We fly small goods between remote field stations, with pilots who steer by live video. We own the aircraft and pay for every repair.
We need a long-range FPV quadcopter in the 10-inch propeller class, delivered built and tested, without battery.

1. Volume: 1,000 a year, at no more than 400 euros each.
2. One deck carries our battery and 3 kg of load strapped with it. The battery has 6 cells, 22.2 V and 10 Ah, measures 170 x 65 x 60 mm, weighs 1.3 kg and has an XT90 connector, rated 90 A.
3. At full load, lift of at least 1.3 times the all-up weight.
4. Flight time of 8 minutes at full load and 25 minutes with the battery alone.
5. Mass without battery: 1.4 kg at most.
6. It fits our transport rack with propellers on: 660 mm wide, 580 mm long.
7. A forward view 110 degrees wide, free of propellers. The camera tilts by hand from level to 45 degrees up.
8. It takes the spares we stock: 19 mm cameras with M2 side screws, control boards on a 30.5 mm square with M3 screws, video transmitters on 30.5, 25.5 or 20 mm squares, SMA antennas, and motors with M3 screws on 16 or 19 mm circles.
9. Control and video reach 10 km over open country. We hold the radio licences.
10. After a crash we replace a single arm, motor or board with hex keys, a spanner and a soldering iron.
11. Dry weather only.
12. The maker is a general light-engineering firm: sheet metal, machining, casting, welding, moulding, die cutting, rigid-plastic printing, finishing and electronics assembly, with the usual suppliers of motor parts, radios and fasteners. Composites are cut outside.

**Design reasoning**

## What full load asks of a rotor

I reckon with 1.25 kg for the aircraft, 1.3 kg for the battery and 3 kg of load: 5.55 kg, or 54 N. Each rotor hovers at 13.6 N. A three-bladed 10 x 5 inch propeller gives about 13 N at 9,000 rpm for 0.21 N m, and 39 N at 15,000 rpm. These are estimates to be tested. I size the arms for 40 N.

At the shafts, hover takes 4 x 0.21 N m x 942 rad/s = 790 W. With the last of the lift and the losses in windings and bridges, I expect about 45 A from the battery.

## Keeping propellers off the battery and out of the picture

The battery stands at propeller height, so the discs must pass beside it. Motors at x = ±171 mm leave 2 x (171 - 127) = 88 mm between left and right discs. Fore and aft they stand 269 mm apart, which leaves 15 mm between discs.

The front arms run nearly square to the body and the rear arms sweep back. The middle of the four motors lies at y = -60.5, and so does the middle of the battery pad, within a millimetre.

| Choice | Taken | Alternative | Why it loses |
|---|---|---|---|
| Motor layout | 342 mm wide, 269 mm long | Square, 342 mm both ways | 342 + 254 = 596 mm long, over the rack's 580; the front discs also cut the view to about 100 degrees |
| Frame material | 6061-T6 sheet | Carbon laminate | Lighter at like stiffness, but the sheet costs far more and is cut outside; the price aim decides |
| Arms | Milled aluminium | Moulded glass-filled nylon | Under 10 GPa against 69: a 3 mm bend becomes over 20 mm |
| Frame build | Four separate arms | Arms and floor in one | One bent arm scraps the floor and strips the aircraft |
| Tail bracket | Printed | Moulded | Its sloping holes and clips need slides in the mould, for 1,000 a year |

## Arms that are light, and come off singly

The arms are 7 mm thick. From below they are pocketed to a 1.2 mm skin with 1.5 mm ribs leaning at 45 degrees, which saves over 100 g on the four.

The rear arm is the longer. Its clamping begins about 180 mm from the motor, so the moment is 40 N x 0.18 m = 7.2 N m. The section there has two side walls, 10.6 mm wide together, and the skin: I = 425 mm4, with 4.1 mm to the far edge. That gives 7,200 x 4.1 / 425 = 69 MPa, a quarter of the yield strength. The tip rises about 3 mm.

The roots lie between the 2.5 mm bottom plate and a 2.5 mm clamp plate. Each arm has one bolt into a press nut, one into a short standoff, and half a notch round a bolt shared with its twin. Since the pockets face down, left and right arms differ, and the operator stocks four kinds.

## Deck height, set by the board stack

The boards stand on the clamp plate, on a 30.5 mm square. Their M3x25 screws start 7 mm above the bottom plate and end at 32 mm. Standoffs of 35 mm leave 3 mm under the top plate. The screw heads hang between the front and rear arms, and 6 mm holes in the bottom plate let a key through.

Deck screws within the battery's reach are countersunk. The 2 mm rubber pad stops short of them or has a hole, so the deck opens without peeling it.

## A motor whose lift goes through steel

The motor is an outrunner with a bought stator, 31 mm across and 15 mm high, and 14 magnets. At 900 rpm per volt it gives 0.0106 N m per ampere.

| Case | Needed | Available |
|---|---|---|
| Hover at full load | 0.22 N m | 0.21 N m lasting |
| 39 N of lift, 58 A | 0.61 N m | 0.69 N m at 65 A |

Lift passes from the propeller nut through the shaft, its end screw and washer into the lower 685 bearing, and so into the base. A wave spring preloads the bearings. Taking out the end screw frees the rotor, so the operator can change bearings.

Complete bought motors are the real alternative. The arm slots accept them as spares. Making the turned pieces ourselves is meant to serve the price, but is not costed.

## Ninety amperes for four motors

The speed controller limits the sum to 85 A, under the connector's 90 A. That leaves about 82 N of lift. One motor alone may still draw its 65 A in a turn.

The red lead needs a main fuse of 125 A: 85 A is 68% of that rating, under the usual 75%. A short across the leads meets some 16 milliohms in cells and copper and draws about 22.2 / 0.016 = 1,400 A, 11 times the rating. The loose end of the leads can reach the rear discs, so the plug goes under the battery's strap before flight.

The 10 AWG battery leads run over the transmitter, straddle a standoff and are tied ahead of it, so a pull on the plug does not reach the solder. They leave through an open notch in the deck's tail. Three 18 AWG wires lie on each arm under releasable cable ties. The flight controller's sockets have 8, 3, 5 and 4 ways, so no plug fits a wrong one.

## Camera and antennas

The camera hangs on two M2 screws between soft inserts, pressed into side plates 24 mm apart. Their squeeze and the screws hold the tilt, which runs from -20 to 68 degrees.

For reach I take a 915 MHz receiver with a 152 mm dipole across the tail, and a 3 W, 5.8 GHz transmitter with its antenna behind the battery, leaning 27 degrees aft.

## Pieces and how they are made

| Pieces | Material | Process | What it asks of the shape |
|---|---|---|---|
| Plates, arms, camera side plates | 6061-T6, anodised | Milled from sheet | Rounded inside corners |
| Standoffs, posts | 6061-T6 | Turned, tapped | Round, 6 mm |
| Propeller washers | 6061-T6 | Turned | Bore and outside cut in one holding |
| Motor base; bell | 6061-T6; 7075-T6 | Turned, then milled | Bell's bore and ring seat cut in one holding |
| Flux ring; shaft | Mild steel; stainless 420 | Turned; shaft hardened and ground | Stock left on the shaft's fits |
| Propellers | PA6-GF30 | Injection moulded | 1 degree of draft, cored hub |
| Camera inserts | TPU | Injection moulded | Draft |
| Tail holder | PETG | Printed | Supports under overhangs |
| Battery pad | Rubber | Die cut | One flat outline |
| Control boards | FR4 | Etched and assembled | 4 mm holes for grommets |

Stators, magnets, bearings, camera, radios, antennas, plugs, ties and fasteners are bought.

## Assembly and repair

Four bolts stand up through the bottom plate as pins. The arms drop over them, then the clamp plate, then the short standoffs. Long standoffs, motors, boards, receiver, tail holder, transmitter and camera cage follow, and the top plate closes the frame with ten screws. Propellers go on last.

To change an arm, take off the top plate, unsolder three wires, remove the arm's two bolts and the shared one, slacken the rest and slide it out. The motor, its wires and the ties move to the new arm.

## Check against the brief

| Need | Verdict |
|---|---|
| 1,000 a year, 400 euros | Not costed; aluminium sheet, moulded propellers and a printed tail without a mould serve it. Every piece has to be priced before release, with the motors both made and bought |
| Delivered built and tested | Built in the order above; the tests that each aircraft must pass have still to be laid down |
| Deck for battery and 3 kg | Met for the battery: 208 mm pad; the 65 mm battery overhangs its sides and clears each disc by (88 - 65) / 2 = 11.5 mm. At 1.5 times their weight, battery and load put 63 N on 170 mm of deck: 0.37 x 93^2 / 8 = 400 N mm between standoffs, or 24 MPa on 16 mm of net width, against 276 MPa at yield. The load's size isn't given, so its clearance is open and the buyer must be asked |
| Lift 1.3 times weight | 82 / 54 = 1.5 by estimate; to be tested |
| 8 minutes laden | Missed on the motors: hover asks 0.22 N m and they have 0.21 N m lasting. The battery allows 8 Ah usable / 45 A = 10.7 minutes; to be tested |
| 25 minutes with battery alone | About 14 A, so over 30 minutes in still air; to be tested |
| 1.4 kg | Data-sheet estimate 1.1 kg; my tally with the aluminium frame is about 1.25 kg; met by either as drawn, to be weighed. With an 18 mm stator and the fuse the tally is 1.25 + 0.07 + 0.01 = 1.33 kg before the fuse's holder and any stiffer arms or legs, so the limit isn't shown to be kept once these changes are in |
| 660 x 580 mm | Met: 596 x 523 mm |
| 110-degree view, 0 to 45 degrees of tilt | Tilt met: -20 to 68 degrees. The propellers leave 128 degrees in plan from the tilt axis, but the camera is specified without a lens angle; it must be ordered with at least 110 degrees across |
| Stocked spares | Met, but for transmitters on 25.5 or 20 mm squares: the holes are there, but they need M2 posts. A set of four with its screws must go out with each aircraft, and isn't in the model yet |
| 10 km | To be tested |
| Single-piece repair | Met by layout and in tools: the releasable ties open by hand and serve again, where tape and plain cable ties would take a knife and new stock; time to be tested |
| Dry weather | Met; motors and boards are open |

Weak spots:

- Full-load hover asks slightly more than the motor's lasting torque. Winding temperature over 8 minutes must be measured. A winding that burns out drops the aircraft, so a stator with lasting torque to spare above 0.22 N m must take this one's place, at some cost in grams and euros. A stack of 18 mm would give 0.21 x 18 / 15 = 0.25 N m, but it adds about 70 g, and its weight and height lower the arms' critical speed by about a tenth, close to the 6,300 rpm at which the rotors hover with the battery alone. A wider, flatter stator, or stiffer arms under a taller one, has still to be worked out within 1.4 kg. The model below doesn't have this change, and it can't be released without it.
- The rotors pass the arms' critical speed in torsion, estimated near 7,000 rpm, in lightly loaded flight. So every propeller, spares too, is balanced to 0.2 g mm before it leaves the maker. But a load of about 0.7 kg keeps them at that speed in a hover: 4 x 13 N x (7,000 / 9,000)^2 = 31 N, or 3.2 kg in all. How far the arms then shake has to be worked out and measured before release; if it is too much, they must be made stiffer in torsion.
- There is no fuse or switch. Pulling the plug isolates the aircraft. A crash can short the battery leads and start a fire, so protection against a short is missed. The 125 A fuse belongs close to the XT90, but the two together put about 18 g on the loose ends of the leads, beside the rear discs. A holder at the tail that grips them both has still to be worked out. The model has neither fuse nor holder, and the aircraft can't be released without them.
- It stands on its screw heads, 3 mm below the bottom plate, so it needs flat ground. Whether every field station has some is a question for the buyer; if not, legs must be added.

design.py (build123d, millimetres) builds the pieces and their assembly, and ends with product, the parts list, where each made piece names the folder of its shop programs. Its other words: bodies: what moves as one, the first standing still; joins: how the copies of a body hold; joints: a tree, each at 0 in the pose drawn; holds_by: the pair that keeps a setting, or hand, or load; cables: drawn only; order: each copy with the way it comes from, and how far; show: about six seconds of the product at work; carries: the load of its use; yearly: how many are made in a year; spec: the ratings, loads, sizes and flows of such a product; drives: what moves each axis; tools: tool points with their payload; balances: it walks, flies, swims or balances. Part 1 of 2:

FILE: design.py
"""X to starboard, y to the nose, z up; the origin lies under the middle of the stack."""
import functools
import math

from build123d import *


UP = (Align.CENTER, Align.CENTER, Align.MIN)
DOWN = (Align.CENTER, Align.CENTER, Align.MAX)

# ---- Heights. The aircraft stands on the heads of the cap screws under the bottom plate.
PLATE_T = 2.5
ARM_T = 7
DECK_GAP = 35
PAD_T = 2
BELLY_Z = 3
FLOOR_Z = BELLY_Z + PLATE_T
ARM_Z = FLOOR_Z + ARM_T
CLAMP_Z = ARM_Z + PLATE_T
ROOF_Z = FLOOR_Z + DECK_GAP
DECK_Z = ROOF_Z + PLATE_T

# ---- Rotor axes, starboard side
MOTOR_X = 171
FRONT_MOTOR_Y, FRONT_SWEEP = 74, 15
REAR_MOTOR_Y, REAR_SWEEP = -195, -46.5
BLADE_ANGLES = (28, 93.5, 104.5, 4.5)  # rear right, front right, rear left, front left

# ---- Screw places (x, y); those off the centre line stand on both sides
M3_CLEAR, M2_CLEAR, WASHER_T = 3.2, 2.2, 0.5
M3_CORE, RUN_OUT, DRILL_POINT = 2.5, 2, 0.75
SINK_D = 6.8  # ISO 10642 M3
PRESS_NUT_D = 4.2  # M3 press nut
NOSE_POSTS, NOSE_CENTRE_POST = (21.7, 117), (0, 83)
FRONT_POSTS, REAR_POSTS = (22.3, 49), (24.3, -34)
TAIL_CENTRE_POST, TAIL_POSTS = (0, -83.5), (17.6, -176.5)
FRONT_BOLTS, FRONT_KEY_BOLT = (35, 30), (0, 35.5)
REAR_BOLTS, REAR_KEY_BOLT = (31, -67), (0, -40)
STACK_PITCH = 30.5  # 30.5 mm FPV stack pattern
KEY_HOLE_D = 6  # a driver's way to the stack screws
VTX_Y = -127.3
VTX_PATTERNS = ((STACK_PITCH, M3_CLEAR), (25.5, M2_CLEAR), (20, M2_CLEAR))  # transmitter patterns: pitch, hole
POST_D, POST_THREAD, VTX_POST_H = 6, 8.8, 10

# ---- Plate outlines and windows: the starboard half, as corners (x, y) or (x, y, radius)
CORNER_R, BRACE_R = 1.5, 2.4
TOP_OUTLINE = [(8.5, 129.5, 4), (12.3, 137.5, 0.6), (24.3, 134.5, 9), (30, 113), (23.6, 105, 20), (23, 85, 200), (24, 62, 20), (30.6, 53), (31, 47), (24, 38, 10), (24.5, -18.5, 5),
               (32.7, -30), (31, -41), (24.3, -48, 14), (21.3, -83), (20.2, -85.5), (20.2, -148.5, 12), (26.5, -159.5), (21.5, -184, 1), (16.5, -185, 1), (9, -179, 1), (7, -166), (0, -162.3)]
DECK_WINDOWS = [[(-156.5, 10.5), (-154, 14), (-125.5, 13.5), (-122.8, 10), (-129.5, 2), (-147, 2)],
                [(-122.5, 4.7), (-116.5, 13), (-84.7, 13, 2), (-95, 2), (-102, 2), (-104, 4.7)],
                [(-77.5, 2.5), (-69, 13, 3), (-54, 14.5, 30), (-40, 20.3, 2), (-30.3, 2.5)],
                [(-10.5, 17, 2.4), (30, 17, 2.4), (10, 1.3, 2.4)]]  # (y, x)
BRACE_WINDOWS = [[(-22.5, 16.3), (-22.5, -16.3), (4, 0)], [(41.5, 16.5), (41.5, -16.5), (15.5, 0)]]  # (y, x)
NOSE_WINDOWS = [[(56.5, 1.7), (63.5, 13.5, 4), (77.3, 12, 5), (77.7, 1.7)], [(86.5, 1.7), (95, 13, 3), (116, 9.7, 3), (121.5, 1.7)]]  # (y, x)
PAD_OUTLINE = [(22.7, 44, 8), (23.5, -29.5, 0.8), (20, -31, 2), (20, -37, 2), (24.3, -39, 0.8), (23, -56, 30), (21, -83), (20, -85.5), (20, -148, 8), (21.7, -155.5), (11.5, -164.5, 4), (0, -158.8, 2)]
PAD_HOLE_D = 7
WAIST = [(39, 51), (44.5, 26), (24, 15, 6), (24, -18.5, 8), (44, -41), (39, -73)]  # shared by the bottom and clamp plates
BOTTOM_OUTLINE = [(0, 143.5, 6), (7, 140.5), (11, 143), (23.5, 139, 9), (28.5, 113.5), (18.7, 104, 6), (19.5, 75), (23, 71), (25, 57.5, 3), (32, 55), *WAIST, (33, -77), (23.7, -82, 4),
                  (21.5, -106), (19.5, -108), (19.5, -146.5), (27.5, -155), (21.5, -181.5), (15, -190.5)]
BOTTOM_WINDOWS = [[(-166, 3), (-169, 12.5), (-163, 12.5), (-159, 7.5), (-147, 7.5), (-143.5, 3)],
                  [(-111.5, 3), (-108, 7.5), (-96, 7.5), (-92, 12.5), (-85.5, 12.5), (-90, 3)],
                  [(-82.5, 15.5, 2.5), (-71, 15.5, 2.5), (-65, 3, 2.5), (-78, 3, 2.5)],
                  [(-66.5, 17), (-60, 3), (-49, 3), (-49, 12), (-58, 13)],
                  [(57, 14), (68, 12.5), (70, 10.5), (81, 9), (81, 5), (73, 5), (71, 3), (60, 3)],
                  [(96, 3), (100, 10), (123, 10, 5), (130, 3)],
                  [(-169, 3), (-171.5, 9), (-179, 9), (-179, 3)]]  # (y, x)
TIE_SLOT, TIE_SLOT_AT = (9, 3.6), (3.2, 5.7)  # length and width; x and y from the middle of the transmitter bay
CLAMP_OUTLINE = [(32, 55), *WAIST, (32, -76.5), (18, -62, 4), (15.5, -50.5, 3), (11, -48.3)]
SKID_OUTLINE = [(0, 144.5, 6), (7, 141.5), (11, 144), (25.5, 140.5, 10), (31, 113), (26, 107), (11, 107), (11, 124, 5), (4, 131)]  # inner edge

# ---- Arms: u runs outward from the motor axis, v across; the roots are in frame coordinates
ARM_HEAD = [(-18, 7.3, 8), (-11, 11.3), (-5.5, 12.5), (-2.5, 10), (2, 10), (5, 12.6), (27, 7.5), (33, -1.5, 0.5), (17, -4.5), (14, -10), (6, -12.7), (2.2, -10), (-2, -10), (-4.8, -12.5), (-10.5, -11.3), (-16, -7.3, 8)]
GUARD_WINDOW = [(11.5, 7.3), (22.7, 4.8), (25, 1.4), (14.8, 1.2)]
FRONT_SHANK = ([(-131, 10.5), (-74, 7.4, 100)], [(-74, -8, 100), (-124, -10.8), (-127, -13.6)])
REAR_SHANK = [(-176, -12.4)]
ROOT_GAP = 0.1
FRONT_ROOT = [(24, 15.3), (20, 20), (10, 21.5), (ROOT_GAP, 25, 0.5), (ROOT_GAP, 47, 0.5), (13, 54.5), (32.5, 54.5)]
REAR_ROOT = [(24.5, -19.5), (10, -21.5), (ROOT_GAP, -27, 0.5), (ROOT_GAP, -47.5, 0.5), (14, -49), (18.5, -62), (32.5, -76.3)]
ARM_SKIN, ARM_RIB, POCKET_R, RIB_LEAN = 1.2, 1.5, 2.2, 45  # pockets in the arms' undersides
FRONT_CHANNEL, REAR_CHANNEL = ((-21, 5), (-128, 5.8), 4), ((-21, 5), (-183, 7.4), 6)  # u and half the width at both ends, bays
FRONT_ROOT_POCKET = [(5, 27.5), (23, 21), (29.5, 25), (29.5, 39.5), (14.5, 47.5), (5, 44)]
REAR_ROOT_POCKETS = [[(5, -28), (18.5, -24), (18.5, -44.5), (5, -43.5)], [(21.5, -40), (36, -40), (36, -59.5), (23, -61.5)]]
MOTOR_CIRCLES, SHAFT_RELIEF_D = (16, 19), 8.5  # 16 and 19 mm motor patterns, M3
WRAP_T, FRONT_WRAP, REAR_WRAPS = 1, (-107, 2.5), ((-144, 2.5), (-47, 2.5))  # the ties round arm and wires: thickness, then u and width of each

# ---- Camera cage: (y, height over the bottom plate)
CAGE_X = 12
NOSE_BAR = (142.3, 5.5)
CAGE_TABS, TAB_H, TAB_PLAY, TAB_RELIEF = ((90, 98, -0.1), (124, 134, 0.06)), 2.3, 0.06, 2.2  # from, to, and how much shorter its slot is: the fore tab is pressed in
CAGE_H = DECK_GAP + 0.04  # proud of the standoffs, so that the top plate clamps the cage
CAGE_OUTLINE = [(147.3, 0, 4), (147.3, 8, 3), (144, 12), (146.7, 16, 0.8), (137, CAGE_H, 0.5), (79, CAGE_H, 0.5), (84, 24.5), (95, 21.5), (100, 12), (86, 6), (86, 0, 0.5)]
CAGE_WINDOWS = [[(88.5, 30.5), (106, 30.5), (109.5, 22.5), (93, 26)], [(101, 19.5), (108, 18.5), (112.5, 9), (112.5, 4.5), (94, 4.5), (104.5, 10)]]
INSERT_WINDOW = [(123.5, 29), (135.3, 29), (142, 14.5), (138, 11.5), (126, 11.5)]
INSERT_R, INSERT_LIP, INSERT_RECESS_D, CAMERA_WASHER_T = 3, 1, 10, 0.3
INSERT_GRIP, INSERT_PINCH, INSERT_LEAD_IN = 0.2, 0.15, 0.5  # the soft insert stands this far into its window all round, and into camera and side plate with its faces
CAMERA_W, CAMERA_DEPTH, LENS_D, LENS_REACH = 19, 12, 14, 16  # 19 mm micro camera
CAMERA_AT, CAMERA_TILT, TILT_RANGE = (131.5, 20), 20, (-20, 68)  # as far as it turns in the cage; it is flown at 0 to 45

# ---- Tail holder: (x, y), heights over the bottom plate
TAIL_UPPER = [(20, -170.5), (22.8, -173), (20, -190), (18, -199), (14.5, -203.5)]
TAIL_LOWER = [(20, -170.5), (22.8, -173), (21.3, -181.5), (15, -190.5), (10.5, -214.7)]
TAIL_ROOM = [(9.5, -169), (9.5, -180), (6, -188)]
TAIL_HOLLOW, TAIL_HOLLOW_Z = [(9, -179), (17, -182.5), (17, -186), (6, -186)], (15, 33)
POST_PLAY, POST_RIB, POST_RIB_GRIP = 0.2, 1.2, 0.04  # three ribs in each hole grip the standoff
TAIL_CAP = [(21, -185), (16.5, -185.4), (8.7, -179.2)]
TAIL_STEP_H, TAIL_RIDGE_Y, TAIL_WALL_Y = 13, -190, -197.5
ANTENNA_LEAN, SEAT_Y, BOSS_W, BOSS_H, SIDE_SEAT_X = 27, -197, 12.6, 3, 13
SMA_HOLE_D, SMA_POCKET_D, SMA_PANEL = 6.5, 10.5, 3.5  # SMA bulkhead, 1/4-36
SMA_D, SMA_THREAD, SMA_NUT_H, SMA_AF, SMA_FLANGE = 6.35, 11, 2, 8, 2
TRAY_T, TRAY_WINDOW_Y, CLIP_T, CLIP_H, CLIP_MOUTH, CLIP_SEAT_D = 2.4, -204.7, 2.6, 9.5, 3.2, 3.8
TIE_HOLE_AT, TIE_HOLE = (-193.7, 9.5), (5.4, 3.4)
DIPOLE_AT, DIPOLE_SPAN, DIPOLE_D, STUB_D = (-208.5, 5.5), 152, 4, 3.4
CHEEK, CHEEK_GAP = (1.8, 2.4, 7.5), 3.6  # two cheeks beside the dipole's stub keep it centred
ANTENNA_L, ANTENNA_CAP = 153, (15, 17)

# ---- Motor, 3115 outrunner with 12 slots and 14 poles; heights over the arm
BELL_D, SEAT_H, SEAT_D, LEAD_IN = 37, 30, 14, 0.3
STATOR_D, STATOR_H, STATOR_Z, SLOTS, END_TURN = 31, 15, 7.5, 12, 1.8
POLES, MAGNET_T, MAGNET_W, AIR_GAP, GLUE_GAP = 14, 1.1, 5.8, 0.3, 0.02
MAGNET_TOP, COMB_H, COMB_GAP = STATOR_Z + STATOR_H, 2, MAGNET_W + 0.1  # a comb of teeth on the bell spaces the magnets
PUTTY_ARC, PUTTY = 10, (1, 1.2)  # a dab of balancing putty under the magnets: degrees; thick, high
RING_ID = STATOR_D + 2 * (AIR_GAP + MAGNET_T + GLUE_GAP)
RING_Z, RING_TOP = 6, 24.8
FOOT_D, FOOT_H, SCALLOP_R, SCALLOP_AT = 26.5, 4.5, 6, 15.5
TUBE_D, TUBE_STEP_D, TUBE_BORE = 14, 15.6, 9.5
BEARING_D, BEARING_W, BEARING_Z, BEARING_PRESS = 11, 5, (2, 18), 0.01  # 685ZZ
TUBE_TOP = BEARING_Z[1] + BEARING_W
SHAFT_D, SHAFT_PRESS, COLLAR_D, SHAFT_TOP, SHAFT_HOLE = 5, 0.03, 7.8, 49, (2.5, 3)  # the hollow ends above the nut
JOURNAL_D = 4.99  # slides in the bearings, so that the spring preloads them and the bell draws off
DISH_Z, DISH_RIM_Z, SPIGOT_Z = 26, 24.2, MAGNET_TOP - COMB_H
SPOKES, VENT_SLOT = 6, (8.3, 15.6, 2.4)  # from, to, width
VENT_WINDOW, VENT_R = [(7.6, 0), (15, -5), (15, 5)], 1.1
VENT_BEVEL, NOTCH_Z = 0.5, RING_TOP + 1.2  # the windows' edges are bevelled, and each slot runs out as a notch in the rim
CROWN = ((BELL_D / 2 - 2.7, RING_TOP + 2.2), (SEAT_D / 2 + 0.7, SEAT_H - 0.7))  # the cone that the vents lie in
SERRATIONS, SERRATION_H = 12, 0.4  # the propeller beds into them
# Lift goes through steel: shaft, end screw, end washer, lower bearing. A wave spring under the collar keeps 10 to 16 N on the upper one, and a pilot stops it short of solid
SHAFT_END, END_THREAD = BEARING_Z[0], 7
SHIM, WAVE_SPRING, PILOT_D, PILOT_GAP = (8, 0.2), (6.1, 7.7, 1.7), 5.9, 0.25  # shim: across, thick; spring: bore, across, fitted height
SPRING_Z = TUBE_TOP + SHIM[1]
PILOT_Z, COLLAR_Z = SPRING_Z + PILOT_GAP, SPRING_Z + WAVE_SPRING[2]
WIRE_D, WIRE_PITCH, SLEEVE = 2.4, 2.6, (-19.5, 8)  # 18 AWG; u and length of the lead sleeve

# ---- Propeller, 10 x 5 inch with three blades; heights over its seat
PROP_D, HUB_D, HUB_H, PROP_BORE, BLADES = 254, 17.2, 10, 5.03, 3  # the bore is reamed
HUB_POCKETS, HUB_POCKET_R, HUB_POCKET = 6, 5.5, (2.8, 7.5)
BLADE_LAND, CAMBER, DRAFT = 0.7, 0.035, 1
BLADE = [  # radius, leading edge (across, high), trailing edge (across, high), thickness
    (4.5, (6.9, 8.1), (-6.6, 1.9), 4.6), (9, (6.5, 8.6), (-5.5, 1.8), 3.6), (13, (6.6, 9), (-5.4, 1.7), 3), (21, (8, 9.3), (-6.9, 1.6), 2.8), (30, (9.3, 9.4), (-8.6, 1.8), 2.6), (39, (10.1, 9.4), (-9.8, 2), 2.4),
    (49, (10.3, 9.3), (-8.9, 2.5), 2.2), (60, (10.3, 9), (-7.8, 3.1), 2), (72, (10.2, 8.4), (-6.7, 3.6), 1.8), (84, (9.8, 7.7), (-5.6, 4), 1.7), (96, (8.8, 6.9), (-4.5, 4.2), 1.5),
    (107, (7.4, 6.2), (-3.5, 4.3), 1.3), (116, (5.8, 5.6), (-2.7, 4.3), 1.2), (123, (4, 5.1), (-2, 4.3), 1.1), (PROP_D / 2, (1.4, 4.7), (-1.6, 4.3), 1)]
PROP_WASHER, WASHER_BORE = (13, 1.2), 5.1
WASHER_BEVEL = [(PROP_WASHER[0] / 2 - 1.4, PROP_WASHER[1]), (PROP_WASHER[0] / 2, 0.4)]
THREAD_FROM = SEAT_H + HUB_H - 1

# ---- Electronics
BOARD_T, BOARD_HOLE_D, BOARD_R = 1.6, 4, 3
GROMMET_D, GROMMET_H, GROMMET_BARREL = 6.4, 7, 4.2
PRESS_NUT_H, NUT_H = 1.5, 2.4
STACK_Z = CLAMP_Z + PRESS_NUT_H + NUT_H
ESC_Z = STACK_Z + GROMMET_BARREL
FC_Z = ESC_Z + GROMMET_H
ESC_W, ESC_L, ESC_TAB = 46, 62, (25, 2)  # length and battery tab
PHASE_X, PHASE_PITCH = 21.2, 3.9
BATTERY_PAD, LEAD_HOLE_D, CAPACITOR_PAD = (8, -29), 3.5, (2.5, -31)
FC_W = 39
FC_SOCKETS = {"harness": (4.5, 1, 8), "camera": (-7.5, 1, 3), "transmitter": (-5.5, -1, 5), "receiver": (5.5, -1, 4)}  # x, fore or aft, ways: no plug fits another's socket
SH_PLUG = (2, 2.8)  # JST SH, 1 mm pitch: how far the plug stands out of its socket, and its height
CAPACITOR, CAPACITOR_Y, CAPACITOR_Z = (12.5, 20), -35, ESC_Z + BOARD_T + 0.3
VTX_W, VTX_FLANGE, VTX_H = 36, 2, 13
RECEIVER, RECEIVER_Y, TAPE_T = (12, 22, 4), -68.5, 1  # in the open bay ahead of the transmitter
UFL_AT = (-3, -8)
LEAD_D, LEAD_Z = 5.3, ROOF_Z - 5.5  # 10 AWG
LEAD_AT_POST = (POST_D + LEAD_D) / 2 + 0.05  # from its axis
TIE_W, TIE_T, TIE_HEAD, CAPACITOR_TIE_Y, SPINE_W = 2.5, 1, 4, -52, 6  # the capacitor is tied down on a foam block to the bottom plate's spine
PLUG, PLUG_CAP, PLUG_AT, PLUG_HEADING, PLUG_RISE = (20.9, 10.2, 21), 9.5, (-19.5, -233.5, 58.5), -110, 5  # XT90 male
PLUG_PIN_D, PLUG_PITCH = 4.5, 11


def both(*places):
    """Each place, and its twin on the port side."""
    return [(side * x, y) for x, y in places for side in ((1, -1) if x else (1,))]


def square(pitch, y=0):
    return both((pitch / 2, y + pitch / 2), (pitch / 2, y - pitch / 2))


LONG_POSTS = both(NOSE_POSTS, NOSE_CENTRE_POST, TAIL_CENTRE_POST, TAIL_POSTS)
SHORT_POSTS = both(FRONT_POSTS, REAR_POSTS)
ARM_BOLTS = both(FRONT_BOLTS, FRONT_KEY_BOLT, REAR_BOLTS, REAR_KEY_BOLT)
SUNK_SCREWS = SHORT_POSTS + both(TAIL_CENTRE_POST, TAIL_POSTS)
BUTTON_SCREWS = both(NOSE_POSTS, NOSE_CENTRE_POST)
STACK_SCREWS = square(STACK_PITCH)
VTX_POSTS = square(STACK_PITCH, VTX_Y)


def whole(half):
    """An outline from its starboard half."""
    return [*half, *((-x, *rest) for x, *rest in reversed(half) if x)]


def contour(corners, radius=CORNER_R):
    """A face through corners (x, y) or (x, y, radius), each of them rounded."""
    points, arcs = [Vector(*c[:2]) for c in corners], []
    for k, (p, corner) in enumerate(zip(points, corners)):
        r = corner[2] if len(corner) > 2 else radius
        back, on = (points[k - 1] - p).normalized(), (points[(k + 1) % len(points)] - p).normalized()
        half = math.acos(back.dot(on)) / 2
        arcs.append((p + back * r / math.tan(half), p + (back + on).normalized() * (r / math.sin(half) - r), p + on * r / math.tan(half)))
    with BuildSketch(mode=Mode.PRIVATE) as sketch:
        with BuildLine():
            for before, arc in zip(arcs[-1:] + arcs, arcs):
                Line(before[2], arc[0])
                ThreePointArc(*arc)
        make_face()
    face = sketch.face()
    return face if face.normal_at().Z > 0 else -face


def windows(rows, sides=(1, -1), radius=CORNER_R):
    """Faces of windows given as (y, x), on both sides of the centre line."""
    return [contour([(side * x, y, *r) for y, x, *r in row], radius) for row in rows for side in sides]


def turned(profile):
    """A solid of revolution about z from corners (radius, height)."""
    with BuildPart(mode=Mode.PRIVATE) as part:
        with BuildSketch(Plane.XZ) as section:
            with BuildLine():
                Polyline(*profile, close=True)
            make_face()
        revolve(section.sketch, Axis.Z)
    return part.part


# ---- Frame. The shop cuts no 3K carbon laminate; black anodised 6061 has its stiffness, and pockets keep the arms light
def make_top_plate():
    with BuildPart() as plate:
        with BuildSketch():
            add(contour(whole(TOP_OUTLINE)))
            add(windows(DECK_WINDOWS + NOSE_WINDOWS) + windows(BRACE_WINDOWS, (1,), BRACE_R), mode=Mode.SUBTRACT)
        extrude(amount=PLATE_T)
        with Locations([(x, y, PLATE_T) for x, y in BUTTON_SCREWS]):
            Hole(M3_CLEAR / 2)
        with Locations([(x, y, PLATE_T) for x, y in SUNK_SCREWS]):
            CounterSinkHole(M3_CLEAR / 2, SINK_D / 2, counter_sink_angle=90)
    return plate.part


def make_battery_pad():
    with BuildPart() as pad:
        with BuildSketch():
            add(contour(whole(PAD_OUTLINE)))
            add(windows(DECK_WINDOWS) + windows(BRACE_WINDOWS, (1,), BRACE_R), mode=Mode.SUBTRACT)
            with Locations(TAIL_CENTRE_POST):
                Circle(PAD_HOLE_D / 2, mode=Mode.SUBTRACT)
        extrude(amount=PAD_T)
    return pad.part


def make_bottom_plate():
    with BuildPart() as plate:
        with BuildSketch():
            add(contour(whole(BOTTOM_OUTLINE)))
            add(windows(BOTTOM_WINDOWS, radius=1.3), mode=Mode.SUBTRACT)
            with Locations(both(*((TIE_SLOT_AT[0], VTX_Y + way * TIE_SLOT_AT[1]) for way in (1, -1)))):
                SlotOverall(*TIE_SLOT, rotation=90, mode=Mode.SUBTRACT)
            for start, end, tight in CAGE_TABS:  # square-ended slots, with the cutter's room at their sides
                with Locations(both((CAGE_X + PLATE_T / 2, (start + end) / 2))):
                    Rectangle(PLATE_T + TAB_PLAY, end - start - tight - TAB_RELIEF, mode=Mode.SUBTRACT)
                    with GridLocations(1, end - start - tight - TAB_RELIEF, 1, 2):
                        SlotCenterToCenter(PLATE_T + TAB_PLAY, TAB_RELIEF, mode=Mode.SUBTRACT)
            with Locations(LONG_POSTS + SHORT_POSTS + ARM_BOLTS):
                Circle(M3_CLEAR / 2, mode=Mode.SUBTRACT)
            with Locations(STACK_SCREWS):
                Circle(KEY_HOLE_D / 2, mode=Mode.SUBTRACT)
            for pitch, hole in VTX_PATTERNS:
                with Locations(sorted({(x, round(y, 2)) for step in (-1, 0, 1) for x, y in square(pitch, VTX_Y + step * STACK_PITCH / 2)})):
                    Circle(hole / 2, mode=Mode.SUBTRACT)
        extrude(amount=PLATE_T)
    return plate.part


def make_clamp_plate():
    with BuildPart() as plate:
        with BuildSketch():
            add(contour(whole(CLAMP_OUTLINE)))
            with Locations(SHORT_POSTS):
                Circle(M3_CLEAR / 2, mode=Mode.SUBTRACT)
            with Locations(ARM_BOLTS + STACK_SCREWS):
                Circle(PRESS_NUT_D / 2, mode=Mode.SUBTRACT)
        extrude(amount=PLATE_T)
    return plate.part


def make_nose_skid():
    """Its countersinks face up here, and down on the aircraft."""
    with BuildPart() as skid:
        with BuildSketch():
            add(contour(whole(SKID_OUTLINE)))
        extrude(amount=PLATE_T)
        with Locations([(x, y, PLATE_T) for x, y in both(NOSE_POSTS)]):
            CounterSinkHole(M3_CLEAR / 2, SINK_D / 2, counter_sink_angle=90)
    return skid.part


def on_arm(places, motor_y, sweep):
    """Places on the frame, in the starboard arm's own coordinates."""
    spots = [(Vector(x - MOTOR_X, y - motor_y).rotate(Axis.Z, -sweep), r) for x, y, *r in places]
    return [(p.X, p.Y, *r) for p, r in spots]


def channel(outer, inner, bays):
    """The pockets along an arm's shank, between ribs that lean to and fro."""
    lean, half_rib = math.tan(math.radians(RIB_LEAN)), ARM_RIB / 2 / math.cos(math.radians(RIB_LEAN))

    def corner(k, side, toward):
        rib = 0 < k < bays
        u = outer[0] + (inner[0] - outer[0]) * k / bays + rib * (toward * half_rib + (-1) ** k * side * lean * (outer[1] + inner[1]) / 2)
        return u, side * (outer[1] + (inner[1] - outer[1]) * (u - outer[0]) / (inner[0] - outer[0]))

    return [[corner(k, 1, -1), corner(k + 1, 1, 1), corner(k + 1, -1, 1), corner(k, -1, -1)] for k in range(bays)]


def arm(outline, bolts, pockets, guard_side):
    """A port arm, its underside up."""
    with BuildPart() as part:
        with BuildSketch():
            add(contour(outline))
            add(contour([(u, guard_side * v) for u, v in GUARD_WINDOW], 1.3), mode=Mode.SUBTRACT)
            Circle(SHAFT_RELIEF_D / 2, mode=Mode.SUBTRACT)
            with PolarLocations(sum(MOTOR_CIRCLES) / 4, 4, 45):
                SlotCenterToCenter((MOTOR_CIRCLES[1] - MOTOR_CIRCLES[0]) / 2, M3_CLEAR, mode=Mode.SUBTRACT)
            with Locations(bolts[-1]):  # half a hole, shared with the other arm
                Circle(M3_CLEAR / 2, mode=Mode.SUBTRACT)
        extrude(amount=ARM_T)
        with BuildSketch(Plane.XY.offset(ARM_SKIN)):
            add([contour(corners, POCKET_R) for corners in pockets])
        extrude(amount=ARM_T, mode=Mode.SUBTRACT)
        with Locations([(u, v, ARM_T) for u, v in bolts[:-1]]):
            CounterSinkHole(M3_CLEAR / 2, M3_CLEAR / 2 + LEAD_IN, counter_sink_angle=90)
    return part.part


def make_port_front_arm():
    here = functools.partial(on_arm, motor_y=FRONT_MOTOR_Y, sweep=FRONT_SWEEP)
    return arm(FRONT_SHANK[0] + ARM_HEAD + FRONT_SHANK[1] + here(FRONT_ROOT), here([FRONT_BOLTS, FRONT_POSTS, FRONT_KEY_BOLT]), [*channel(*FRONT_CHANNEL), here(FRONT_ROOT_POCKET)], 1)


def make_port_rear_arm():
    here = functools.partial(on_arm, motor_y=REAR_MOTOR_Y, sweep=REAR_SWEEP)
    return arm(REAR_SHANK + [(u, -v, *r) for u, v, *r in ARM_HEAD] + here(REAR_ROOT), here([REAR_BOLTS, REAR_POSTS, REAR_KEY_BOLT]), [*channel(*REAR_CHANNEL), *map(here, REAR_ROOT_POCKETS)], -1)


def make_front_arm():
    return mirror(make_port_front_arm(), Plane.XZ)


def make_rear_arm():
    return mirror(make_port_rear_arm(), Plane.XZ)


def make_camera_plate():
    relief, root_r = 2.6, 1.1  # the cutter's room beside each tab
    tabs = [corner for start, end, _ in CAGE_TABS for corner in (
        (start - relief, 0, 0.3), (start - relief, 1.6, root_r), (start, 1.6, root_r), (start, -TAB_H, 0.4), (end, -TAB_H, 0.4), (end, 1.6, root_r), (end + relief, 1.6, root_r), (end + relief, 0, 0.3))]
    with BuildPart() as plate:
        with BuildSketch():
            add(contour(CAGE_OUTLINE + tabs))
            add([contour(w, 1.1) for w in CAGE_WINDOWS] + [contour(INSERT_WINDOW, INSERT_R)], mode=Mode.SUBTRACT)
            with Locations(NOSE_BAR):
                Circle(M3_CLEAR / 2, mode=Mode.SUBTRACT)
        extrude(amount=PLATE_T)
    return plate.part


def standoff(length):
    """Round M3 standoff, tapped from both ends, or through if it is short."""
    with BuildPart() as post:
        Cylinder(POST_D / 2, length, align=UP)
        chamfer(post.edges().filter_by(GeomType.CIRCLE), LEAD_IN)
        if length <= VTX_POST_H:
            Cylinder(1.5, length, align=UP, mode=Mode.SUBTRACT)
        else:
            with Locations(Location(), Location((0, 0, length), (180, 0, 0))):
                add(blind_thread(POST_THREAD), mode=Mode.SUBTRACT)
    return post.part


def make_long_standoff():
    return standoff(DECK_GAP)


def make_short_standoff():
    return standoff(ROOF_Z - CLAMP_Z)


def make_nose_standoff():
    return standoff(2 * CAGE_X)


def make_transmitter_post():
    return standoff(VTX_POST_H)


# ---- Camera inserts. The shop prints no TPU, so they are moulded in it
INSERT_SPACER = CAGE_X - CAMERA_W / 2 + 2 * INSERT_PINCH


def camera_insert(hand):
    """A spacer between camera and side plate, with a plug that is pressed into the plate's window."""
    window = contour([(hand * (y - CAMERA_AT[0]), z - CAMERA_AT[1]) for y, z in INSERT_WINDOW], INSERT_R)
    top, taper = INSERT_SPACER + PLATE_T - INSERT_PINCH, math.tan(math.radians(DRAFT))
    with BuildPart() as insert:
        for grow, start, end in ((INSERT_LIP, 0, INSERT_SPACER), (INSERT_GRIP, INSERT_SPACER, top)):
            with BuildSketch(Plane.XY.offset(start)):
                add(window)
                offset(amount=grow)
            extrude(amount=end - start, taper=DRAFT)
        chamfer(insert.edges().group_by(Axis.Z)[-1], INSERT_LEAD_IN)
        hole, recess = M2_CLEAR / 2 + 0.1, INSERT_RECESS_D / 2
        add(turned([(0, 0), (hole, 0), (hole, INSERT_SPACER), (recess, INSERT_SPACER), (recess + PLATE_T * taper, INSERT_SPACER + PLATE_T), (0, INSERT_SPACER + PLATE_T)]), mode=Mode.SUBTRACT)
    return insert.part


def make_right_camera_insert():
    return camera_insert(1)


def make_left_camera_insert():
    return camera_insert(-1)


def antenna_seat():
    """The sloping top of the tail holder, at the middle antenna hole."""
    drop = (TAIL_RIDGE_Y - SEAT_Y) * math.tan(math.radians(ANTENNA_LEAN))
    return Plane(Location((0, SEAT_Y, DECK_GAP + PLATE_T - drop), (ANTENNA_LEAN, 0, 0)))


def make_tail_holder():
    seat, top, end = antenna_seat(), DECK_GAP + PLATE_T, TAIL_LOWER[-1][1]
    with BuildPart() as holder:
        with BuildSketch(Plane.XY.offset(TAIL_STEP_H)):
            Polygon(*whole(TAIL_UPPER)[::-1], align=None)
        extrude(amount=top - TAIL_STEP_H)
        with BuildSketch(Plane.XY.offset(DECK_GAP)):  # the top plate's tail lies in this step
            Polygon(*whole([(30, TAIL_ROOM[0][1]), (30, TAIL_CAP[0][1]), *TAIL_CAP])[::-1], align=None)
        extrude(amount=PLATE_T, mode=Mode.SUBTRACT)
        with Locations(seat):
            Box(60, 40, 10, align=UP, mode=Mode.SUBTRACT)
        with BuildSketch(seat):
            RectangleRounded(BOSS_W, 14, CORNER_R)
        extrude(amount=BOSS_H, both=True)
        with BuildSketch():
            Polygon(*whole(TAIL_LOWER)[::-1], align=None)
        extrude(amount=TAIL_STEP_H)
        with BuildSketch(Plane.YZ):  # the back leans out over the tray; the tray's walls rise to two clips
            Polygon((TAIL_WALL_Y, TAIL_STEP_H), (TAIL_UPPER[-1][1], 28), (end - 1, 28), (end - 1, 5), (end + 1, 5), (end + 3, CLIP_H), (DIPOLE_AT[0] + 4, CLIP_H), (DIPOLE_AT[0] + 5, 7), (TAIL_WALL_Y, 7), align=None)
        extrude(amount=30, both=True, mode=Mode.SUBTRACT)
        with BuildSketch(Plane.XY.offset(TRAY_T)) as tray:
            Polygon(*whole([(TAIL_LOWER[-2][0] - 1.3 - CLIP_T, TAIL_WALL_Y), (TAIL_LOWER[-1][0] - CLIP_T, end - 1)])[::-1], align=None)
        extrude(amount=TAIL_STEP_H - TRAY_T, mode=Mode.SUBTRACT)
        with BuildSketch():  # the window in the tray's floor
            add(tray.sketch_local)
            with Locations((0, TRAY_WINDOW_Y)):
                Rectangle(60, 20, align=(Align.CENTER, Align.MIN), mode=Mode.INTERSECT)
        extrude(amount=TRAY_T, mode=Mode.SUBTRACT)
        with Locations(both(((CHEEK_GAP + CHEEK[0]) / 2, DIPOLE_AT[0] + (DIPOLE_D + CHEEK[1]) / 2 + 0.2))):
            Box(*CHEEK, align=UP)
        chamfer([edge for edge in holder.edges().filter_by(Axis.Y) if abs(edge.center().Z - CHEEK[2]) < 0.01 and abs(edge.center().X) < CHEEK_GAP / 2 + 0.01], 0.7)
        with BuildSketch(Plane.YZ):
            with Locations(DIPOLE_AT):
                Circle(CLIP_SEAT_D / 2)
                Rectangle(CLIP_MOUTH, CLIP_H, align=(Align.CENTER, Align.MIN))
            with Locations((DIPOLE_AT[0], CLIP_H)):  # lead-in
                Polygon((-CLIP_MOUTH / 2, -1.4), (CLIP_MOUTH / 2, -1.4), (CLIP_MOUTH / 2 + 0.7, 0), (-CLIP_MOUTH / 2 - 0.7, 0), align=None)
            with Locations(TIE_HOLE_AT):
                RectangleRounded(*TIE_HOLE, 1.2)
        extrude(amount=30, both=True, mode=Mode.SUBTRACT)
        with BuildSketch():
            Polygon(*whole(TAIL_ROOM)[::-1], align=None)
            with Locations(both(TAIL_POSTS)):
                Circle(POST_D / 2 + POST_PLAY)
                with PolarLocations((POST_D + POST_RIB) / 2 - POST_RIB_GRIP, 3, 90):
                    Circle(POST_RIB / 2, mode=Mode.SUBTRACT)
        extrude(amount=top, mode=Mode.SUBTRACT)
        with Locations(both(TAIL_POSTS)):  # lead-in
            Cone(POST_D / 2 + POST_PLAY + LEAD_IN, POST_D / 2 - LEAD_IN, POST_PLAY + 2 * LEAD_IN, align=UP, mode=Mode.SUBTRACT)
        with BuildSketch(Plane.XY.offset(TAIL_HOLLOW_Z[0])):
            Polygon(*whole(TAIL_HOLLOW)[::-1], align=None)
        extrude(amount=TAIL_HOLLOW_Z[1] - TAIL_HOLLOW_Z[0], mode=Mode.SUBTRACT)
        with BuildSketch(Plane.XZ.offset(-TAIL_ROOM[-1][1] - 1)):  # the dipole's cable and its U.FL plug pass here
            with Locations((0, DIPOLE_AT[1] - 0.8)):
                Circle(1.8)
        extrude(amount=TAIL_ROOM[-1][1] - TAIL_WALL_Y + 2, mode=Mode.SUBTRACT)
        with Locations(seat.offset(BOSS_H)):
            Cylinder(SMA_HOLE_D / 2, 10, align=DOWN, mode=Mode.SUBTRACT)
            with Locations((0, 0, -SMA_PANEL - SMA_FLANGE)):
                Cylinder(SMA_POCKET_D / 2, 50, align=DOWN, mode=Mode.SUBTRACT)
        with BuildSketch(seat.offset(BOSS_H - SMA_PANEL)):  # keeps the jack from turning with the antenna
            RegularPolygon(SMA_AF / 2 + 0.15, 6, major_radius=False)
        extrude(amount=-SMA_FLANGE, mode=Mode.SUBTRACT)
        with Locations(seat):
            with Locations(both((SIDE_SEAT_X, 0))):
                Cylinder(SMA_HOLE_D / 2, 14, align=DOWN, mode=Mode.SUBTRACT)
    return holder.part


# ---- Motor. All its pieces but the bearings, shim and spring share the origin: the rotor axis, on the arm's top face
def base_profile():
    """The base's outside from the tube's top down, and its bore from the foot up."""
    foot, tube, step, bore, seat = FOOT_D / 2, TUBE_D / 2 - GLUE_GAP, TUBE_STEP_D / 2, TUBE_BORE / 2, (BEARING_D - BEARING_PRESS) / 2
    low, high = BEARING_Z[0] + BEARING_W, BEARING_Z[1]
    outside = [(tube - LEAD_IN, TUBE_TOP), (tube, TUBE_TOP - LEAD_IN), (tube, STATOR_Z), (step, STATOR_Z), (step, FOOT_H), (foot - 1.2, FOOT_H), (foot, FOOT_H - 1.2), (foot, LEAD_IN), (foot - LEAD_IN, 0)]
    inside = [(seat + LEAD_IN, 0), (seat, LEAD_IN), (seat, low), (bore, low), (bore, high), (seat, high), (seat, TUBE_TOP - LEAD_IN), (seat + LEAD_IN, TUBE_TOP)]
    return outside, inside


def make_motor_base():
    outside, inside = base_profile()
    with BuildPart() as base:
        add(turned(outside + inside))
        with PolarLocations(SCALLOP_AT, 4):
            Cylinder(SCALLOP_R, FOOT_H, align=UP, mode=Mode.SUBTRACT)
        with PolarLocations(MOTOR_CIRCLES[1] / 2, 4, 45):
            Cylinder(1.5, FOOT_H, align=UP, mode=Mode.SUBTRACT)
    return base.part


def bell_profile():
    """The bell's top and underside, each from the rim to the shaft."""
    rim, spigot, comb, seat, bore = BELL_D / 2, RING_ID / 2 - GLUE_GAP, STATOR_D / 2 + AIR_GAP, SEAT_D / 2, SHAFT_D / 2
    top = [(rim, RING_TOP), (rim, RING_TOP + 0.5), (rim - 0.7, NOTCH_Z), *CROWN, (seat, SEAT_H), (bore, SEAT_H)]
    under = [(spigot, RING_TOP), (spigot, SPIGOT_Z + LEAD_IN), (spigot - LEAD_IN, SPIGOT_Z), (comb, SPIGOT_Z), (comb, DISH_RIM_Z), (comb - 1, DISH_RIM_Z + 1), (seat, DISH_Z), (bore + LEAD_IN, DISH_Z), (bore, DISH_Z + LEAD_IN)]
    return top, under


def bell_vents():
    start, end, width = VENT_SLOT
    with BuildSketch() as vents:
        with PolarLocations((start + end) / 2, SPOKES):
            SlotOverall(end - start, width)
        with PolarLocations(0, SPOKES, 180 / SPOKES):
            add(contour(VENT_WINDOW, VENT_R))
    return vents.sketch


def bevel_height(u):
    """Where a window's bevel begins, at the distance u along the window's middle."""
    (r0, z0), (r1, z1) = CROWN
    return z0 + (z1 - z0) * (u - r0) / (r1 - r0) - VENT_BEVEL


def window_bevel():
    sections = []
    for rise in (0, 2 * VENT_BEVEL):
        with BuildSketch(mode=Mode.PRIVATE) as outline:
            add(contour(VENT_WINDOW, VENT_R))
            if rise:
                offset(amount=rise)
        slope = bevel_height(1) - bevel_height(0)
        sections.append(outline.face().transform_geometry(Matrix([[1, 0, 0, 0], [0, 1, 0, 0], [slope, 0, 1, bevel_height(0) + rise]])))
    with BuildPart(mode=Mode.PRIVATE) as bevel:
        loft(sections, ruled=True)
    return bevel.part


def make_motor_bell():
    top, under = bell_profile()
    with BuildPart() as bell:
        add(turned(top + under[::-1]))
        with PolarLocations(0, SPOKES, 180 / SPOKES):
            add(window_bevel(), mode=Mode.SUBTRACT)
        extrude(bell_vents(), SEAT_H, mode=Mode.SUBTRACT)
        with Locations((0, 0, NOTCH_Z)):
            with PolarLocations(VENT_SLOT[1], SPOKES):
                Box(BELL_D - 2 * VENT_SLOT[1], VENT_SLOT[2], SEAT_H - NOTCH_Z, align=UP, mode=Mode.SUBTRACT)
        with Locations((0, 0, MAGNET_TOP)):
            with PolarLocations(RING_ID / 2, POLES):
                Box(4 * MAGNET_T, COMB_GAP, COMB_H, align=DOWN, mode=Mode.SUBTRACT)
        for k in range(SERRATIONS // 2):
            with BuildSketch(Plane.YZ.rotated((0, 0, 360 * k / SERRATIONS))):
                Polygon((0, SEAT_H - SERRATION_H), (SERRATION_H, SEAT_H), (-SERRATION_H, SEAT_H), align=None)
            extrude(amount=SEAT_D, both=True, mode=Mode.SUBTRACT)
    return bell.part


def make_flux_ring():
    inner, outer = RING_ID / 2, BELL_D / 2
    return turned([(inner, RING_Z), (outer - LEAD_IN, RING_Z), (outer, RING_Z + LEAD_IN), (outer, RING_TOP), (inner, RING_TOP)])


def blind_thread(depth):
    """An M3 hole from z = 0 upward, drilled past its thread."""
    return turned([(0, 0), (1.5, 0), (1.5, depth), (M3_CORE / 2, depth), (M3_CORE / 2, depth + RUN_OUT), (0, depth + RUN_OUT + DRILL_POINT)])


def make_motor_shaft():
    r, press, collar = SHAFT_D / 2, (SHAFT_D + SHAFT_PRESS) / 2, COLLAR_D / 2
    journal, hole, depth = JOURNAL_D / 2, SHAFT_HOLE[0] / 2, SHAFT_HOLE[1]
    with BuildPart() as shaft:
        add(turned([(0, SHAFT_END), (journal - LEAD_IN, SHAFT_END), (journal, SHAFT_END + LEAD_IN), (journal, PILOT_Z), (PILOT_D / 2, PILOT_Z), (PILOT_D / 2, COLLAR_Z), (collar, COLLAR_Z), (collar, DISH_Z),
                    (press, DISH_Z), (press, SEAT_H - 0.5), (r, SEAT_H), (r, SHAFT_TOP - 0.5), (r - 0.5, SHAFT_TOP), (hole, SHAFT_TOP), (hole, SHAFT_TOP - depth), (0, SHAFT_TOP - depth - DRILL_POINT)]))
        with Locations((0, 0, SHAFT_END)):
            add(blind_thread(END_THREAD), mode=Mode.SUBTRACT)
    return shaft.part


TOOTH_W, YOKE_D, SHOE_T, SHOE_W = 2.6, 17.6, 0.9, 6.4


def make_stator_core():
    with BuildPart() as core:
        with BuildSketch(Plane.XY.offset(STATOR_Z)):
            Circle(YOKE_D / 2)
            with PolarLocations(STATOR_D / 2, SLOTS):
                Rectangle(STATOR_D / 2, TOOTH_W, align=(Align.MAX, Align.CENTER))
                Rectangle(SHOE_T, SHOE_W, align=(Align.MAX, Align.CENTER))
            Circle(STATOR_D / 2 - 0.001, mode=Mode.INTERSECT)
            Circle(TUBE_D / 2, mode=Mode.SUBTRACT)
        extrude(amount=STATOR_H)
    return core.part


def make_stator_winding():
    inner, outer, middle = YOKE_D / 2 + 0.4, STATOR_D / 2 - SHOE_T - 0.3, STATOR_Z + STATOR_H / 2
    with BuildPart() as coil:
        for r in (inner, outer):
            with BuildSketch(Plane.YZ.offset(r)):
                with Locations((0, middle)):
                    RectangleRounded(2 * r * math.tan(math.pi / SLOTS) - 0.6, STATOR_H + 2 * END_TURN, END_TURN)
        loft()
        with Locations((outer, 0, middle)):
            Box(STATOR_D, TOOTH_W, STATOR_H, mode=Mode.SUBTRACT)
    with BuildPart() as winding:
        with PolarLocations(0, SLOTS):
            add(coil.part)
        low = STATOR_Z - END_TURN + 0.3  # the jumpers from coil to coil
        add(turned([(inner + 2.2, low), (inner + 3.4, low), (inner + 3.4, low + 1), (inner + 2.2, low + 1)]))
    return winding.part


def make_magnet():
    inner = STATOR_D / 2 + AIR_GAP
    with BuildPart() as magnet:
        with BuildSketch(Plane.XY.offset(STATOR_Z)):
            Circle(inner + MAGNET_T)
            Circle(inner, mode=Mode.SUBTRACT)
            Rectangle(BELL_D, MAGNET_W, align=(Align.MIN, Align.CENTER), mode=Mode.INTERSECT)
        extrude(amount=STATOR_H)
    return magnet.part


def make_putty():
    with BuildPart() as putty:
        with BuildSketch(Plane.XZ.rotated((0, 0, -PUTTY_ARC / 2))):
            with Locations((RING_ID / 2, STATOR_Z)):
                Rectangle(*PUTTY, align=(Align.MAX, Align.MAX))
        revolve(axis=Axis.Z, revolution_arc=PUTTY_ARC)
    return putty.part

def ring(bore, outside, height):
    with BuildPart() as part:
        Cylinder(outside / 2, height, align=UP)
        Cylinder(bore / 2, height, align=UP, mode=Mode.SUBTRACT)
    return part.part


def make_bearing_inner():
    return ring(SHAFT_D, 6.9, BEARING_W)


def make_bearing_outer():
    """With its two shields, which lie below the faces."""
    r, lip, sunk = BEARING_D / 2, 4.9, 0.2
    return turned([(3.5, sunk), (lip, sunk), (lip, 0), (r, 0), (r, BEARING_W), (lip, BEARING_W), (lip, BEARING_W - sunk), (3.5, BEARING_W - sunk)])


def make_shim():
    return ring(SHAFT_D, *SHIM)


def make_wave_spring():
    return ring(*WAVE_SPRING)


def make_washer():
    return ring(M3_CLEAR, 7, WASHER_T)


def make_camera_washer():
    return ring(M2_CLEAR, 5, CAMERA_WASHER_T)


# ---- Propellers
def blade_line(row, hand, lift=0.0, swell=0.0):
    """Points from the leading to the trailing edge: on the camber line, lifted, with a share of the airfoil's thickness."""
    r, (lead, lead_z), (trail, trail_z), thickness = row
    chord, points = math.hypot(lead - trail, lead_z - trail_z), []
    for t in (0, 0.08, 0.25, 0.5, 0.75, 1):
        belly = (math.sqrt(t) - t * (0.4 + 0.6 * t)) / 0.37
        z = lead_z + (trail_z - lead_z) * t + 4 * CAMBER * chord * t * (1 - t) + lift + swell * belly * (thickness - BLADE_LAND)
        points.append((r, hand * (lead + (trail - lead) * t), z))
    return points


def propeller(hand):
    """hand 1 turns anticlockwise seen from above, -1 clockwise."""
    sections = []
    for row in BLADE:
        back, face = blade_line(row, hand, BLADE_LAND / 2, 0.6), blade_line(row, hand, -BLADE_LAND / 2, -0.4)
        with BuildLine() as airfoil:
            Spline(*back)
            Line(back[-1], face[-1])
            Spline(*face[::-1])
            Line(face[0], back[0])
        sections.append(Face(airfoil.wire()))
    taper, (pocket, depth) = math.tan(math.radians(DRAFT)), HUB_POCKET
    with BuildPart() as blade:
        loft(sections)
    with BuildPart() as prop:
        Cone(HUB_D / 2, HUB_D / 2 - HUB_H * taper, HUB_H, align=UP)
        with PolarLocations(0, BLADES):
            add(blade.part)
        Cylinder(PROP_BORE / 2, HUB_H, align=UP, mode=Mode.SUBTRACT)
        with PolarLocations(HUB_POCKET_R, HUB_POCKETS, 180 / HUB_POCKETS):
            Cone(pocket / 2, pocket / 2 - depth * taper, depth, align=UP, mode=Mode.SUBTRACT)
    return prop.part


def make_clockwise_propeller():
    return propeller(-1)


def make_anticlockwise_propeller():
    return propeller(1)


def make_propeller_washer():
    r, t, bore = PROP_WASHER[0] / 2, PROP_WASHER[1], WASHER_BORE / 2
    return turned([(bore, t), *WASHER_BEVEL, (r, 0), (bore, 0)])


# ---- Boards and bought units
def stack_board(half, lead_holes=()):
    with BuildPart() as board:
        with BuildSketch():
            add(contour(whole(half), BOARD_R))
            with Locations(STACK_SCREWS):
                Circle(BOARD_HOLE_D / 2, mode=Mode.SUBTRACT)
            for place in lead_holes:
                with Locations(place):
                    Circle(LEAD_HOLE_D / 2, mode=Mode.SUBTRACT)
        extrude(amount=BOARD_T)
    return board.part


def make_speed_controller():
    x, y, tab = ESC_W / 2, ESC_L / 2, ESC_TAB[0] / 2
    return stack_board([(x, y), (x, -y), (tab, -y, 0.9), (tab, -y - ESC_TAB[1], 0.9)], both(BATTERY_PAD))


def make_flight_controller():
    return stack_board([(FC_W / 2, FC_W / 2), (FC_W / 2, -FC_W / 2)])


def make_grommet():
    r, neck, low, high = GROMMET_D / 2, BOARD_HOLE_D / 2, GROMMET_BARREL, GROMMET_BARREL + BOARD_T
    return turned([(1.5, 0), (r - 0.5, 0), (r, 0.5), (r, low), (neck, low), (neck, high), (r, high), (r, GROMMET_H - 0.5), (r - 0.5, GROMMET_H), (1.5, GROMMET_H)])


def make_capacitor():
    """Its leads point to -z and lie on the board's pads."""
    d, length = CAPACITOR
    with BuildPart() as capacitor:
        Cylinder(d / 2, length, align=UP)
        fillet(capacitor.edges().filter_by(GeomType.CIRCLE), 0.8)
        with Locations(both((CAPACITOR_PAD[0], 0))):
            Cylinder(0.3, CAPACITOR_PAD[1] - CAPACITOR_Y + 1.5, align=DOWN)
    return capacitor.part


def make_capacitor_block():
    """Foam, as the tie squeezes it; z = 0 is the capacitor's axis."""
    with BuildPart() as block:
        Box(SPINE_W, 2 * TIE_W, CAPACITOR_Z - FLOOR_Z, align=DOWN)
        Cylinder(CAPACITOR[0] / 2, 2 * TIE_W, rotation=(90, 0, 0), mode=Mode.SUBTRACT)
    return block.part


def signal_plug(name):
    """What stands out of the socket, toward +y; z = 0 is the board's top."""
    ways, (length, height) = FC_SOCKETS[name][2], SH_PLUG
    with BuildPart() as plug:
        Box(ways + 1, length, height, align=(Align.CENTER, Align.MIN, Align.MIN))
        with Locations((0, length, 0)):
            Box(ways + 2, length / 2, height, align=(Align.CENTER, Align.MAX, Align.MIN))  # ears to pull on
    return plug.part


def make_harness_plug():
    return signal_plug("harness")


def make_camera_plug():
    return signal_plug("camera")


def make_transmitter_plug():
    return signal_plug("transmitter")


def make_receiver_plug():
    return signal_plug("receiver")


def make_camera():
    """The pivot is the x axis, and the lens looks along +y."""
    with BuildPart() as camera:
        with Locations((0, -2, 0)):
            Box(CAMERA_W, CAMERA_DEPTH, CAMERA_W)
        fillet(camera.edges().filter_by(Axis.Y), 2.5)
        with Locations(Rot(-90, 0, 0)):
            add(turned([(0, 0), (7.5, 0), (7.5, 7), (6, 7), (6, 8), (LENS_D / 2, 8), (LENS_D / 2, 10), (6, 10), (6, 11.5), (LENS_D / 2, 12), (LENS_D / 2, LENS_REACH - 0.5), (6.3, LENS_REACH), (5.3, LENS_REACH), (5.3, LENS_REACH - 0.6), (0, LENS_REACH - 0.1)]))
        with BuildSketch(Plane.XZ.offset(-8)):  # the ribs of the lens's lock ring
            with PolarLocations(LENS_D / 2, 24):
                Rectangle(0.8, 0.8)
        extrude(amount=-2, mode=Mode.SUBTRACT)
        with Locations([Location((side * CAMERA_W / 2, 0, 0), (0, side * 90, 0)) for side in (1, -1)]):
            Cylinder(1, 4.5, align=DOWN, mode=Mode.SUBTRACT)
    return camera.part


def make_transmitter():
    with BuildPart() as transmitter:
        with BuildSketch():
            RectangleRounded(VTX_W, VTX_W, 2.5)
        extrude(amount=VTX_H)
        with Locations((0, 0, VTX_FLANGE)):
            with Locations(STACK_SCREWS):
                Box(8, 8, VTX_H, align=UP, mode=Mode.SUBTRACT)
        with Locations((0, 0, VTX_H)):
            with GridLocations(3.6, 1, 9, 1):  # cooling fins
                Box(2, VTX_W, 4, align=DOWN, mode=Mode.SUBTRACT)
        with Locations(STACK_SCREWS):
            Cylinder(M3_CLEAR / 2, VTX_FLANGE, align=UP, mode=Mode.SUBTRACT)
        with Locations(Location((0, -VTX_W / 2, 5), (90, 0, 0))):  # MMCX socket
            Cylinder(1.8, 3, align=UP)
    return transmitter.part


def make_receiver():
    with BuildPart() as receiver:
        Box(*RECEIVER, align=UP)
        fillet(receiver.edges().filter_by(Axis.Y), 1)
        with Locations((*UFL_AT, RECEIVER[2])):  # U.FL socket, with the dipole's plug on it
            Cylinder(1.2, 1.5, align=UP)
    return receiver.part


def make_receiver_tape():
    with BuildPart() as tape:
        Box(RECEIVER[0] - 2, RECEIVER[1] - 2, TAPE_T, align=UP)
    return tape.part


def make_antenna_socket():
    """SMA bulkhead jack; its flange bears at z = 0."""
    with BuildPart() as socket:
        with BuildSketch():
            RegularPolygon(SMA_AF / 2, 6, major_radius=False)
        extrude(amount=-SMA_FLANGE)
        Cylinder(SMA_D / 2, SMA_THREAD, align=UP)
        Cylinder(1.8, 9, align=DOWN)
    return socket.part


def make_antenna_nut():
    return hexagon(SMA_AF, SMA_NUT_H, SMA_D)


def make_antenna_plug():
    with BuildPart() as plug:
        add(turned([(SMA_D / 2, 0), (3.8, 0), (3.8, 9), (0, 9), (0, 5), (SMA_D / 2, 5)]))
        with Locations((0, 0, 2.5)):
            add(hexagon(SMA_AF, 5.5, 7))
    return plug.part


def make_video_antenna():
    """Boot, stem and cap; z = 0 is the mouth of its plug."""
    r, cap = ANTENNA_CAP[0] / 2, ANTENNA_L - ANTENNA_CAP[1]
    with BuildPart() as antenna:
        add(turned([(0, 9), (3, 9), (3, 19), (2.5, 21), (2.5, 27), (1.9, 29), (1.9, cap), (r, cap), (r, ANTENNA_L), (0, ANTENNA_L)]))
        fillet([e for e in antenna.edges().filter_by(GeomType.CIRCLE) if e.radius > r - 0.1], 2.2)
        with Locations((0, 0, ANTENNA_L)):  # the sunk disc in the cap's top
            Cylinder(r - 3, 0.4, align=DOWN, mode=Mode.SUBTRACT)
    return antenna.part


def make_receiver_antenna():
    """A T dipole along z, its stub toward +y."""
    r, tip = DIPOLE_D / 2, DIPOLE_SPAN / 2
    half = [(r, 15), (1.3, 22), (0.8, 22), (0.8, tip - 9), (1.4, tip - 8), (1.4, tip - 0.5), (0.9, tip), (0, tip)]
    with BuildPart() as dipole:
        add(turned([(a, -z) for a, z in reversed(half)] + half))
        with Locations(Rot(-90, 0, 0)):
            Cylinder(STUB_D / 2, 7, align=UP)
    return dipole.part


def make_battery_plug():
    """XT90 male with its cap; the leads enter at z = 0."""
    w, t, length = PLUG
    keyed = [(-w / 2, -t / 2), (w / 2 - 2.5, -t / 2), (w / 2, 2.5 - t / 2), (w / 2, t / 2 - 2.5), (w / 2 - 2.5, t / 2), (-w / 2, t / 2)]
    with BuildPart() as plug:
        for z, shrink in ((0, 4), (PLUG_CAP, 0.6)):
            with BuildSketch(Plane.XY.offset(z)):
                RectangleRounded(w - shrink, t - shrink / 2, 3)
        loft()
        with BuildSketch(Plane.XY.offset(PLUG_CAP)):
            add(contour(keyed, 0.8))
        extrude(amount=length)
        for z, grow in ((PLUG_CAP - 1.2, 0.6), (PLUG_CAP - 3.2, -0.4)):  # the cap's two rims
            with BuildSketch(Plane.XY.offset(z)):
                RectangleRounded(w + grow, t + grow / 2, 3)
            extrude(amount=1.2)
        with Locations([(0, side * (t - 2) / 2, z) for side in (1, -1) for z in (1.5, 4)]):  # its grip ribs
            Box(w - 12, 2, 1)
        with BuildSketch(Plane.XY.offset(PLUG_CAP + length)):
            add(contour(keyed, 0.8))
            offset(amount=-0.7)
        extrude(amount=-11, mode=Mode.SUBTRACT)
        with Locations([(side * PLUG_PITCH / 2, 0, PLUG_CAP) for side in (1, -1)]):
            Cylinder(PLUG_PIN_D / 2, length - 2, align=UP)
        with Locations([(0, side * t / 2, PLUG_CAP + 3.8) for side in (1, -1)]):  # grip hollows
            Box(w - 7, 1.4, 5.5, mode=Mode.SUBTRACT)
    return plug.part


def wrap(length, flanks):
    """Releasable tie round an arm and its three wires; flanks: the arm's two edges (v) at both ends."""
    wires = WIRE_PITCH + WIRE_D / 2
    with BuildPart() as tape:
        for grow, mode in ((WRAP_T, Mode.ADD), (0, Mode.SUBTRACT)):
            for u, (low, high) in zip((-length / 2, length / 2), flanks):
                with BuildSketch(Plane.YZ.offset(u)):
                    Polygon((low - grow, -ARM_T - grow), (high + grow, -ARM_T - grow), (high + grow, grow), (wires, WIRE_PITCH + grow), (-wires, WIRE_PITCH + grow), (low - grow, grow), align=None)
            loft(mode=mode)
    return tape.part


def wrap_between(u, length, *edges):
    """The wrap at u between two straight edges of an arm."""
    half = [max(abs(a[1] + (b[1] - a[1]) * (at - a[0]) / (b[0] - a[0])) for a, b in edges) for at in (u - length / 2, u + length / 2)]
    return wrap(length, [(-v, v) for v in half])


REAR_EDGES = ((REAR_SHANK[0], ARM_HEAD[0]), (on_arm(REAR_ROOT, REAR_MOTOR_Y, REAR_SWEEP)[0], (ARM_HEAD[-1][0], -ARM_HEAD[-1][1])))


def make_front_wrap():
    return wrap_between(*FRONT_WRAP, FRONT_SHANK[0], FRONT_SHANK[1][:2])


def make_inner_rear_wrap():
    return wrap_between(*REAR_WRAPS[0], ((REAR_SHANK[0][0], -REAR_SHANK[0][1]), ARM_HEAD[0]), REAR_EDGES[1])


def make_outer_rear_wrap():
    return wrap_between(*REAR_WRAPS[1], ((REAR_SHANK[0][0], -REAR_SHANK[0][1]), ARM_HEAD[0]), REAR_EDGES[1])


def make_lead_sleeve():
    with BuildPart() as sleeve:
        with BuildSketch(Plane.YZ):
            with Locations((0, WIRE_PITCH / 2 + 0.5)):
                SlotCenterToCenter(2 * WIRE_PITCH, WIRE_PITCH + 1)
                SlotCenterToCenter(2 * WIRE_PITCH, WIRE_PITCH, mode=Mode.SUBTRACT)
        extrude(amount=SLEEVE[1] / 2, both=True)
    return sleeve.part
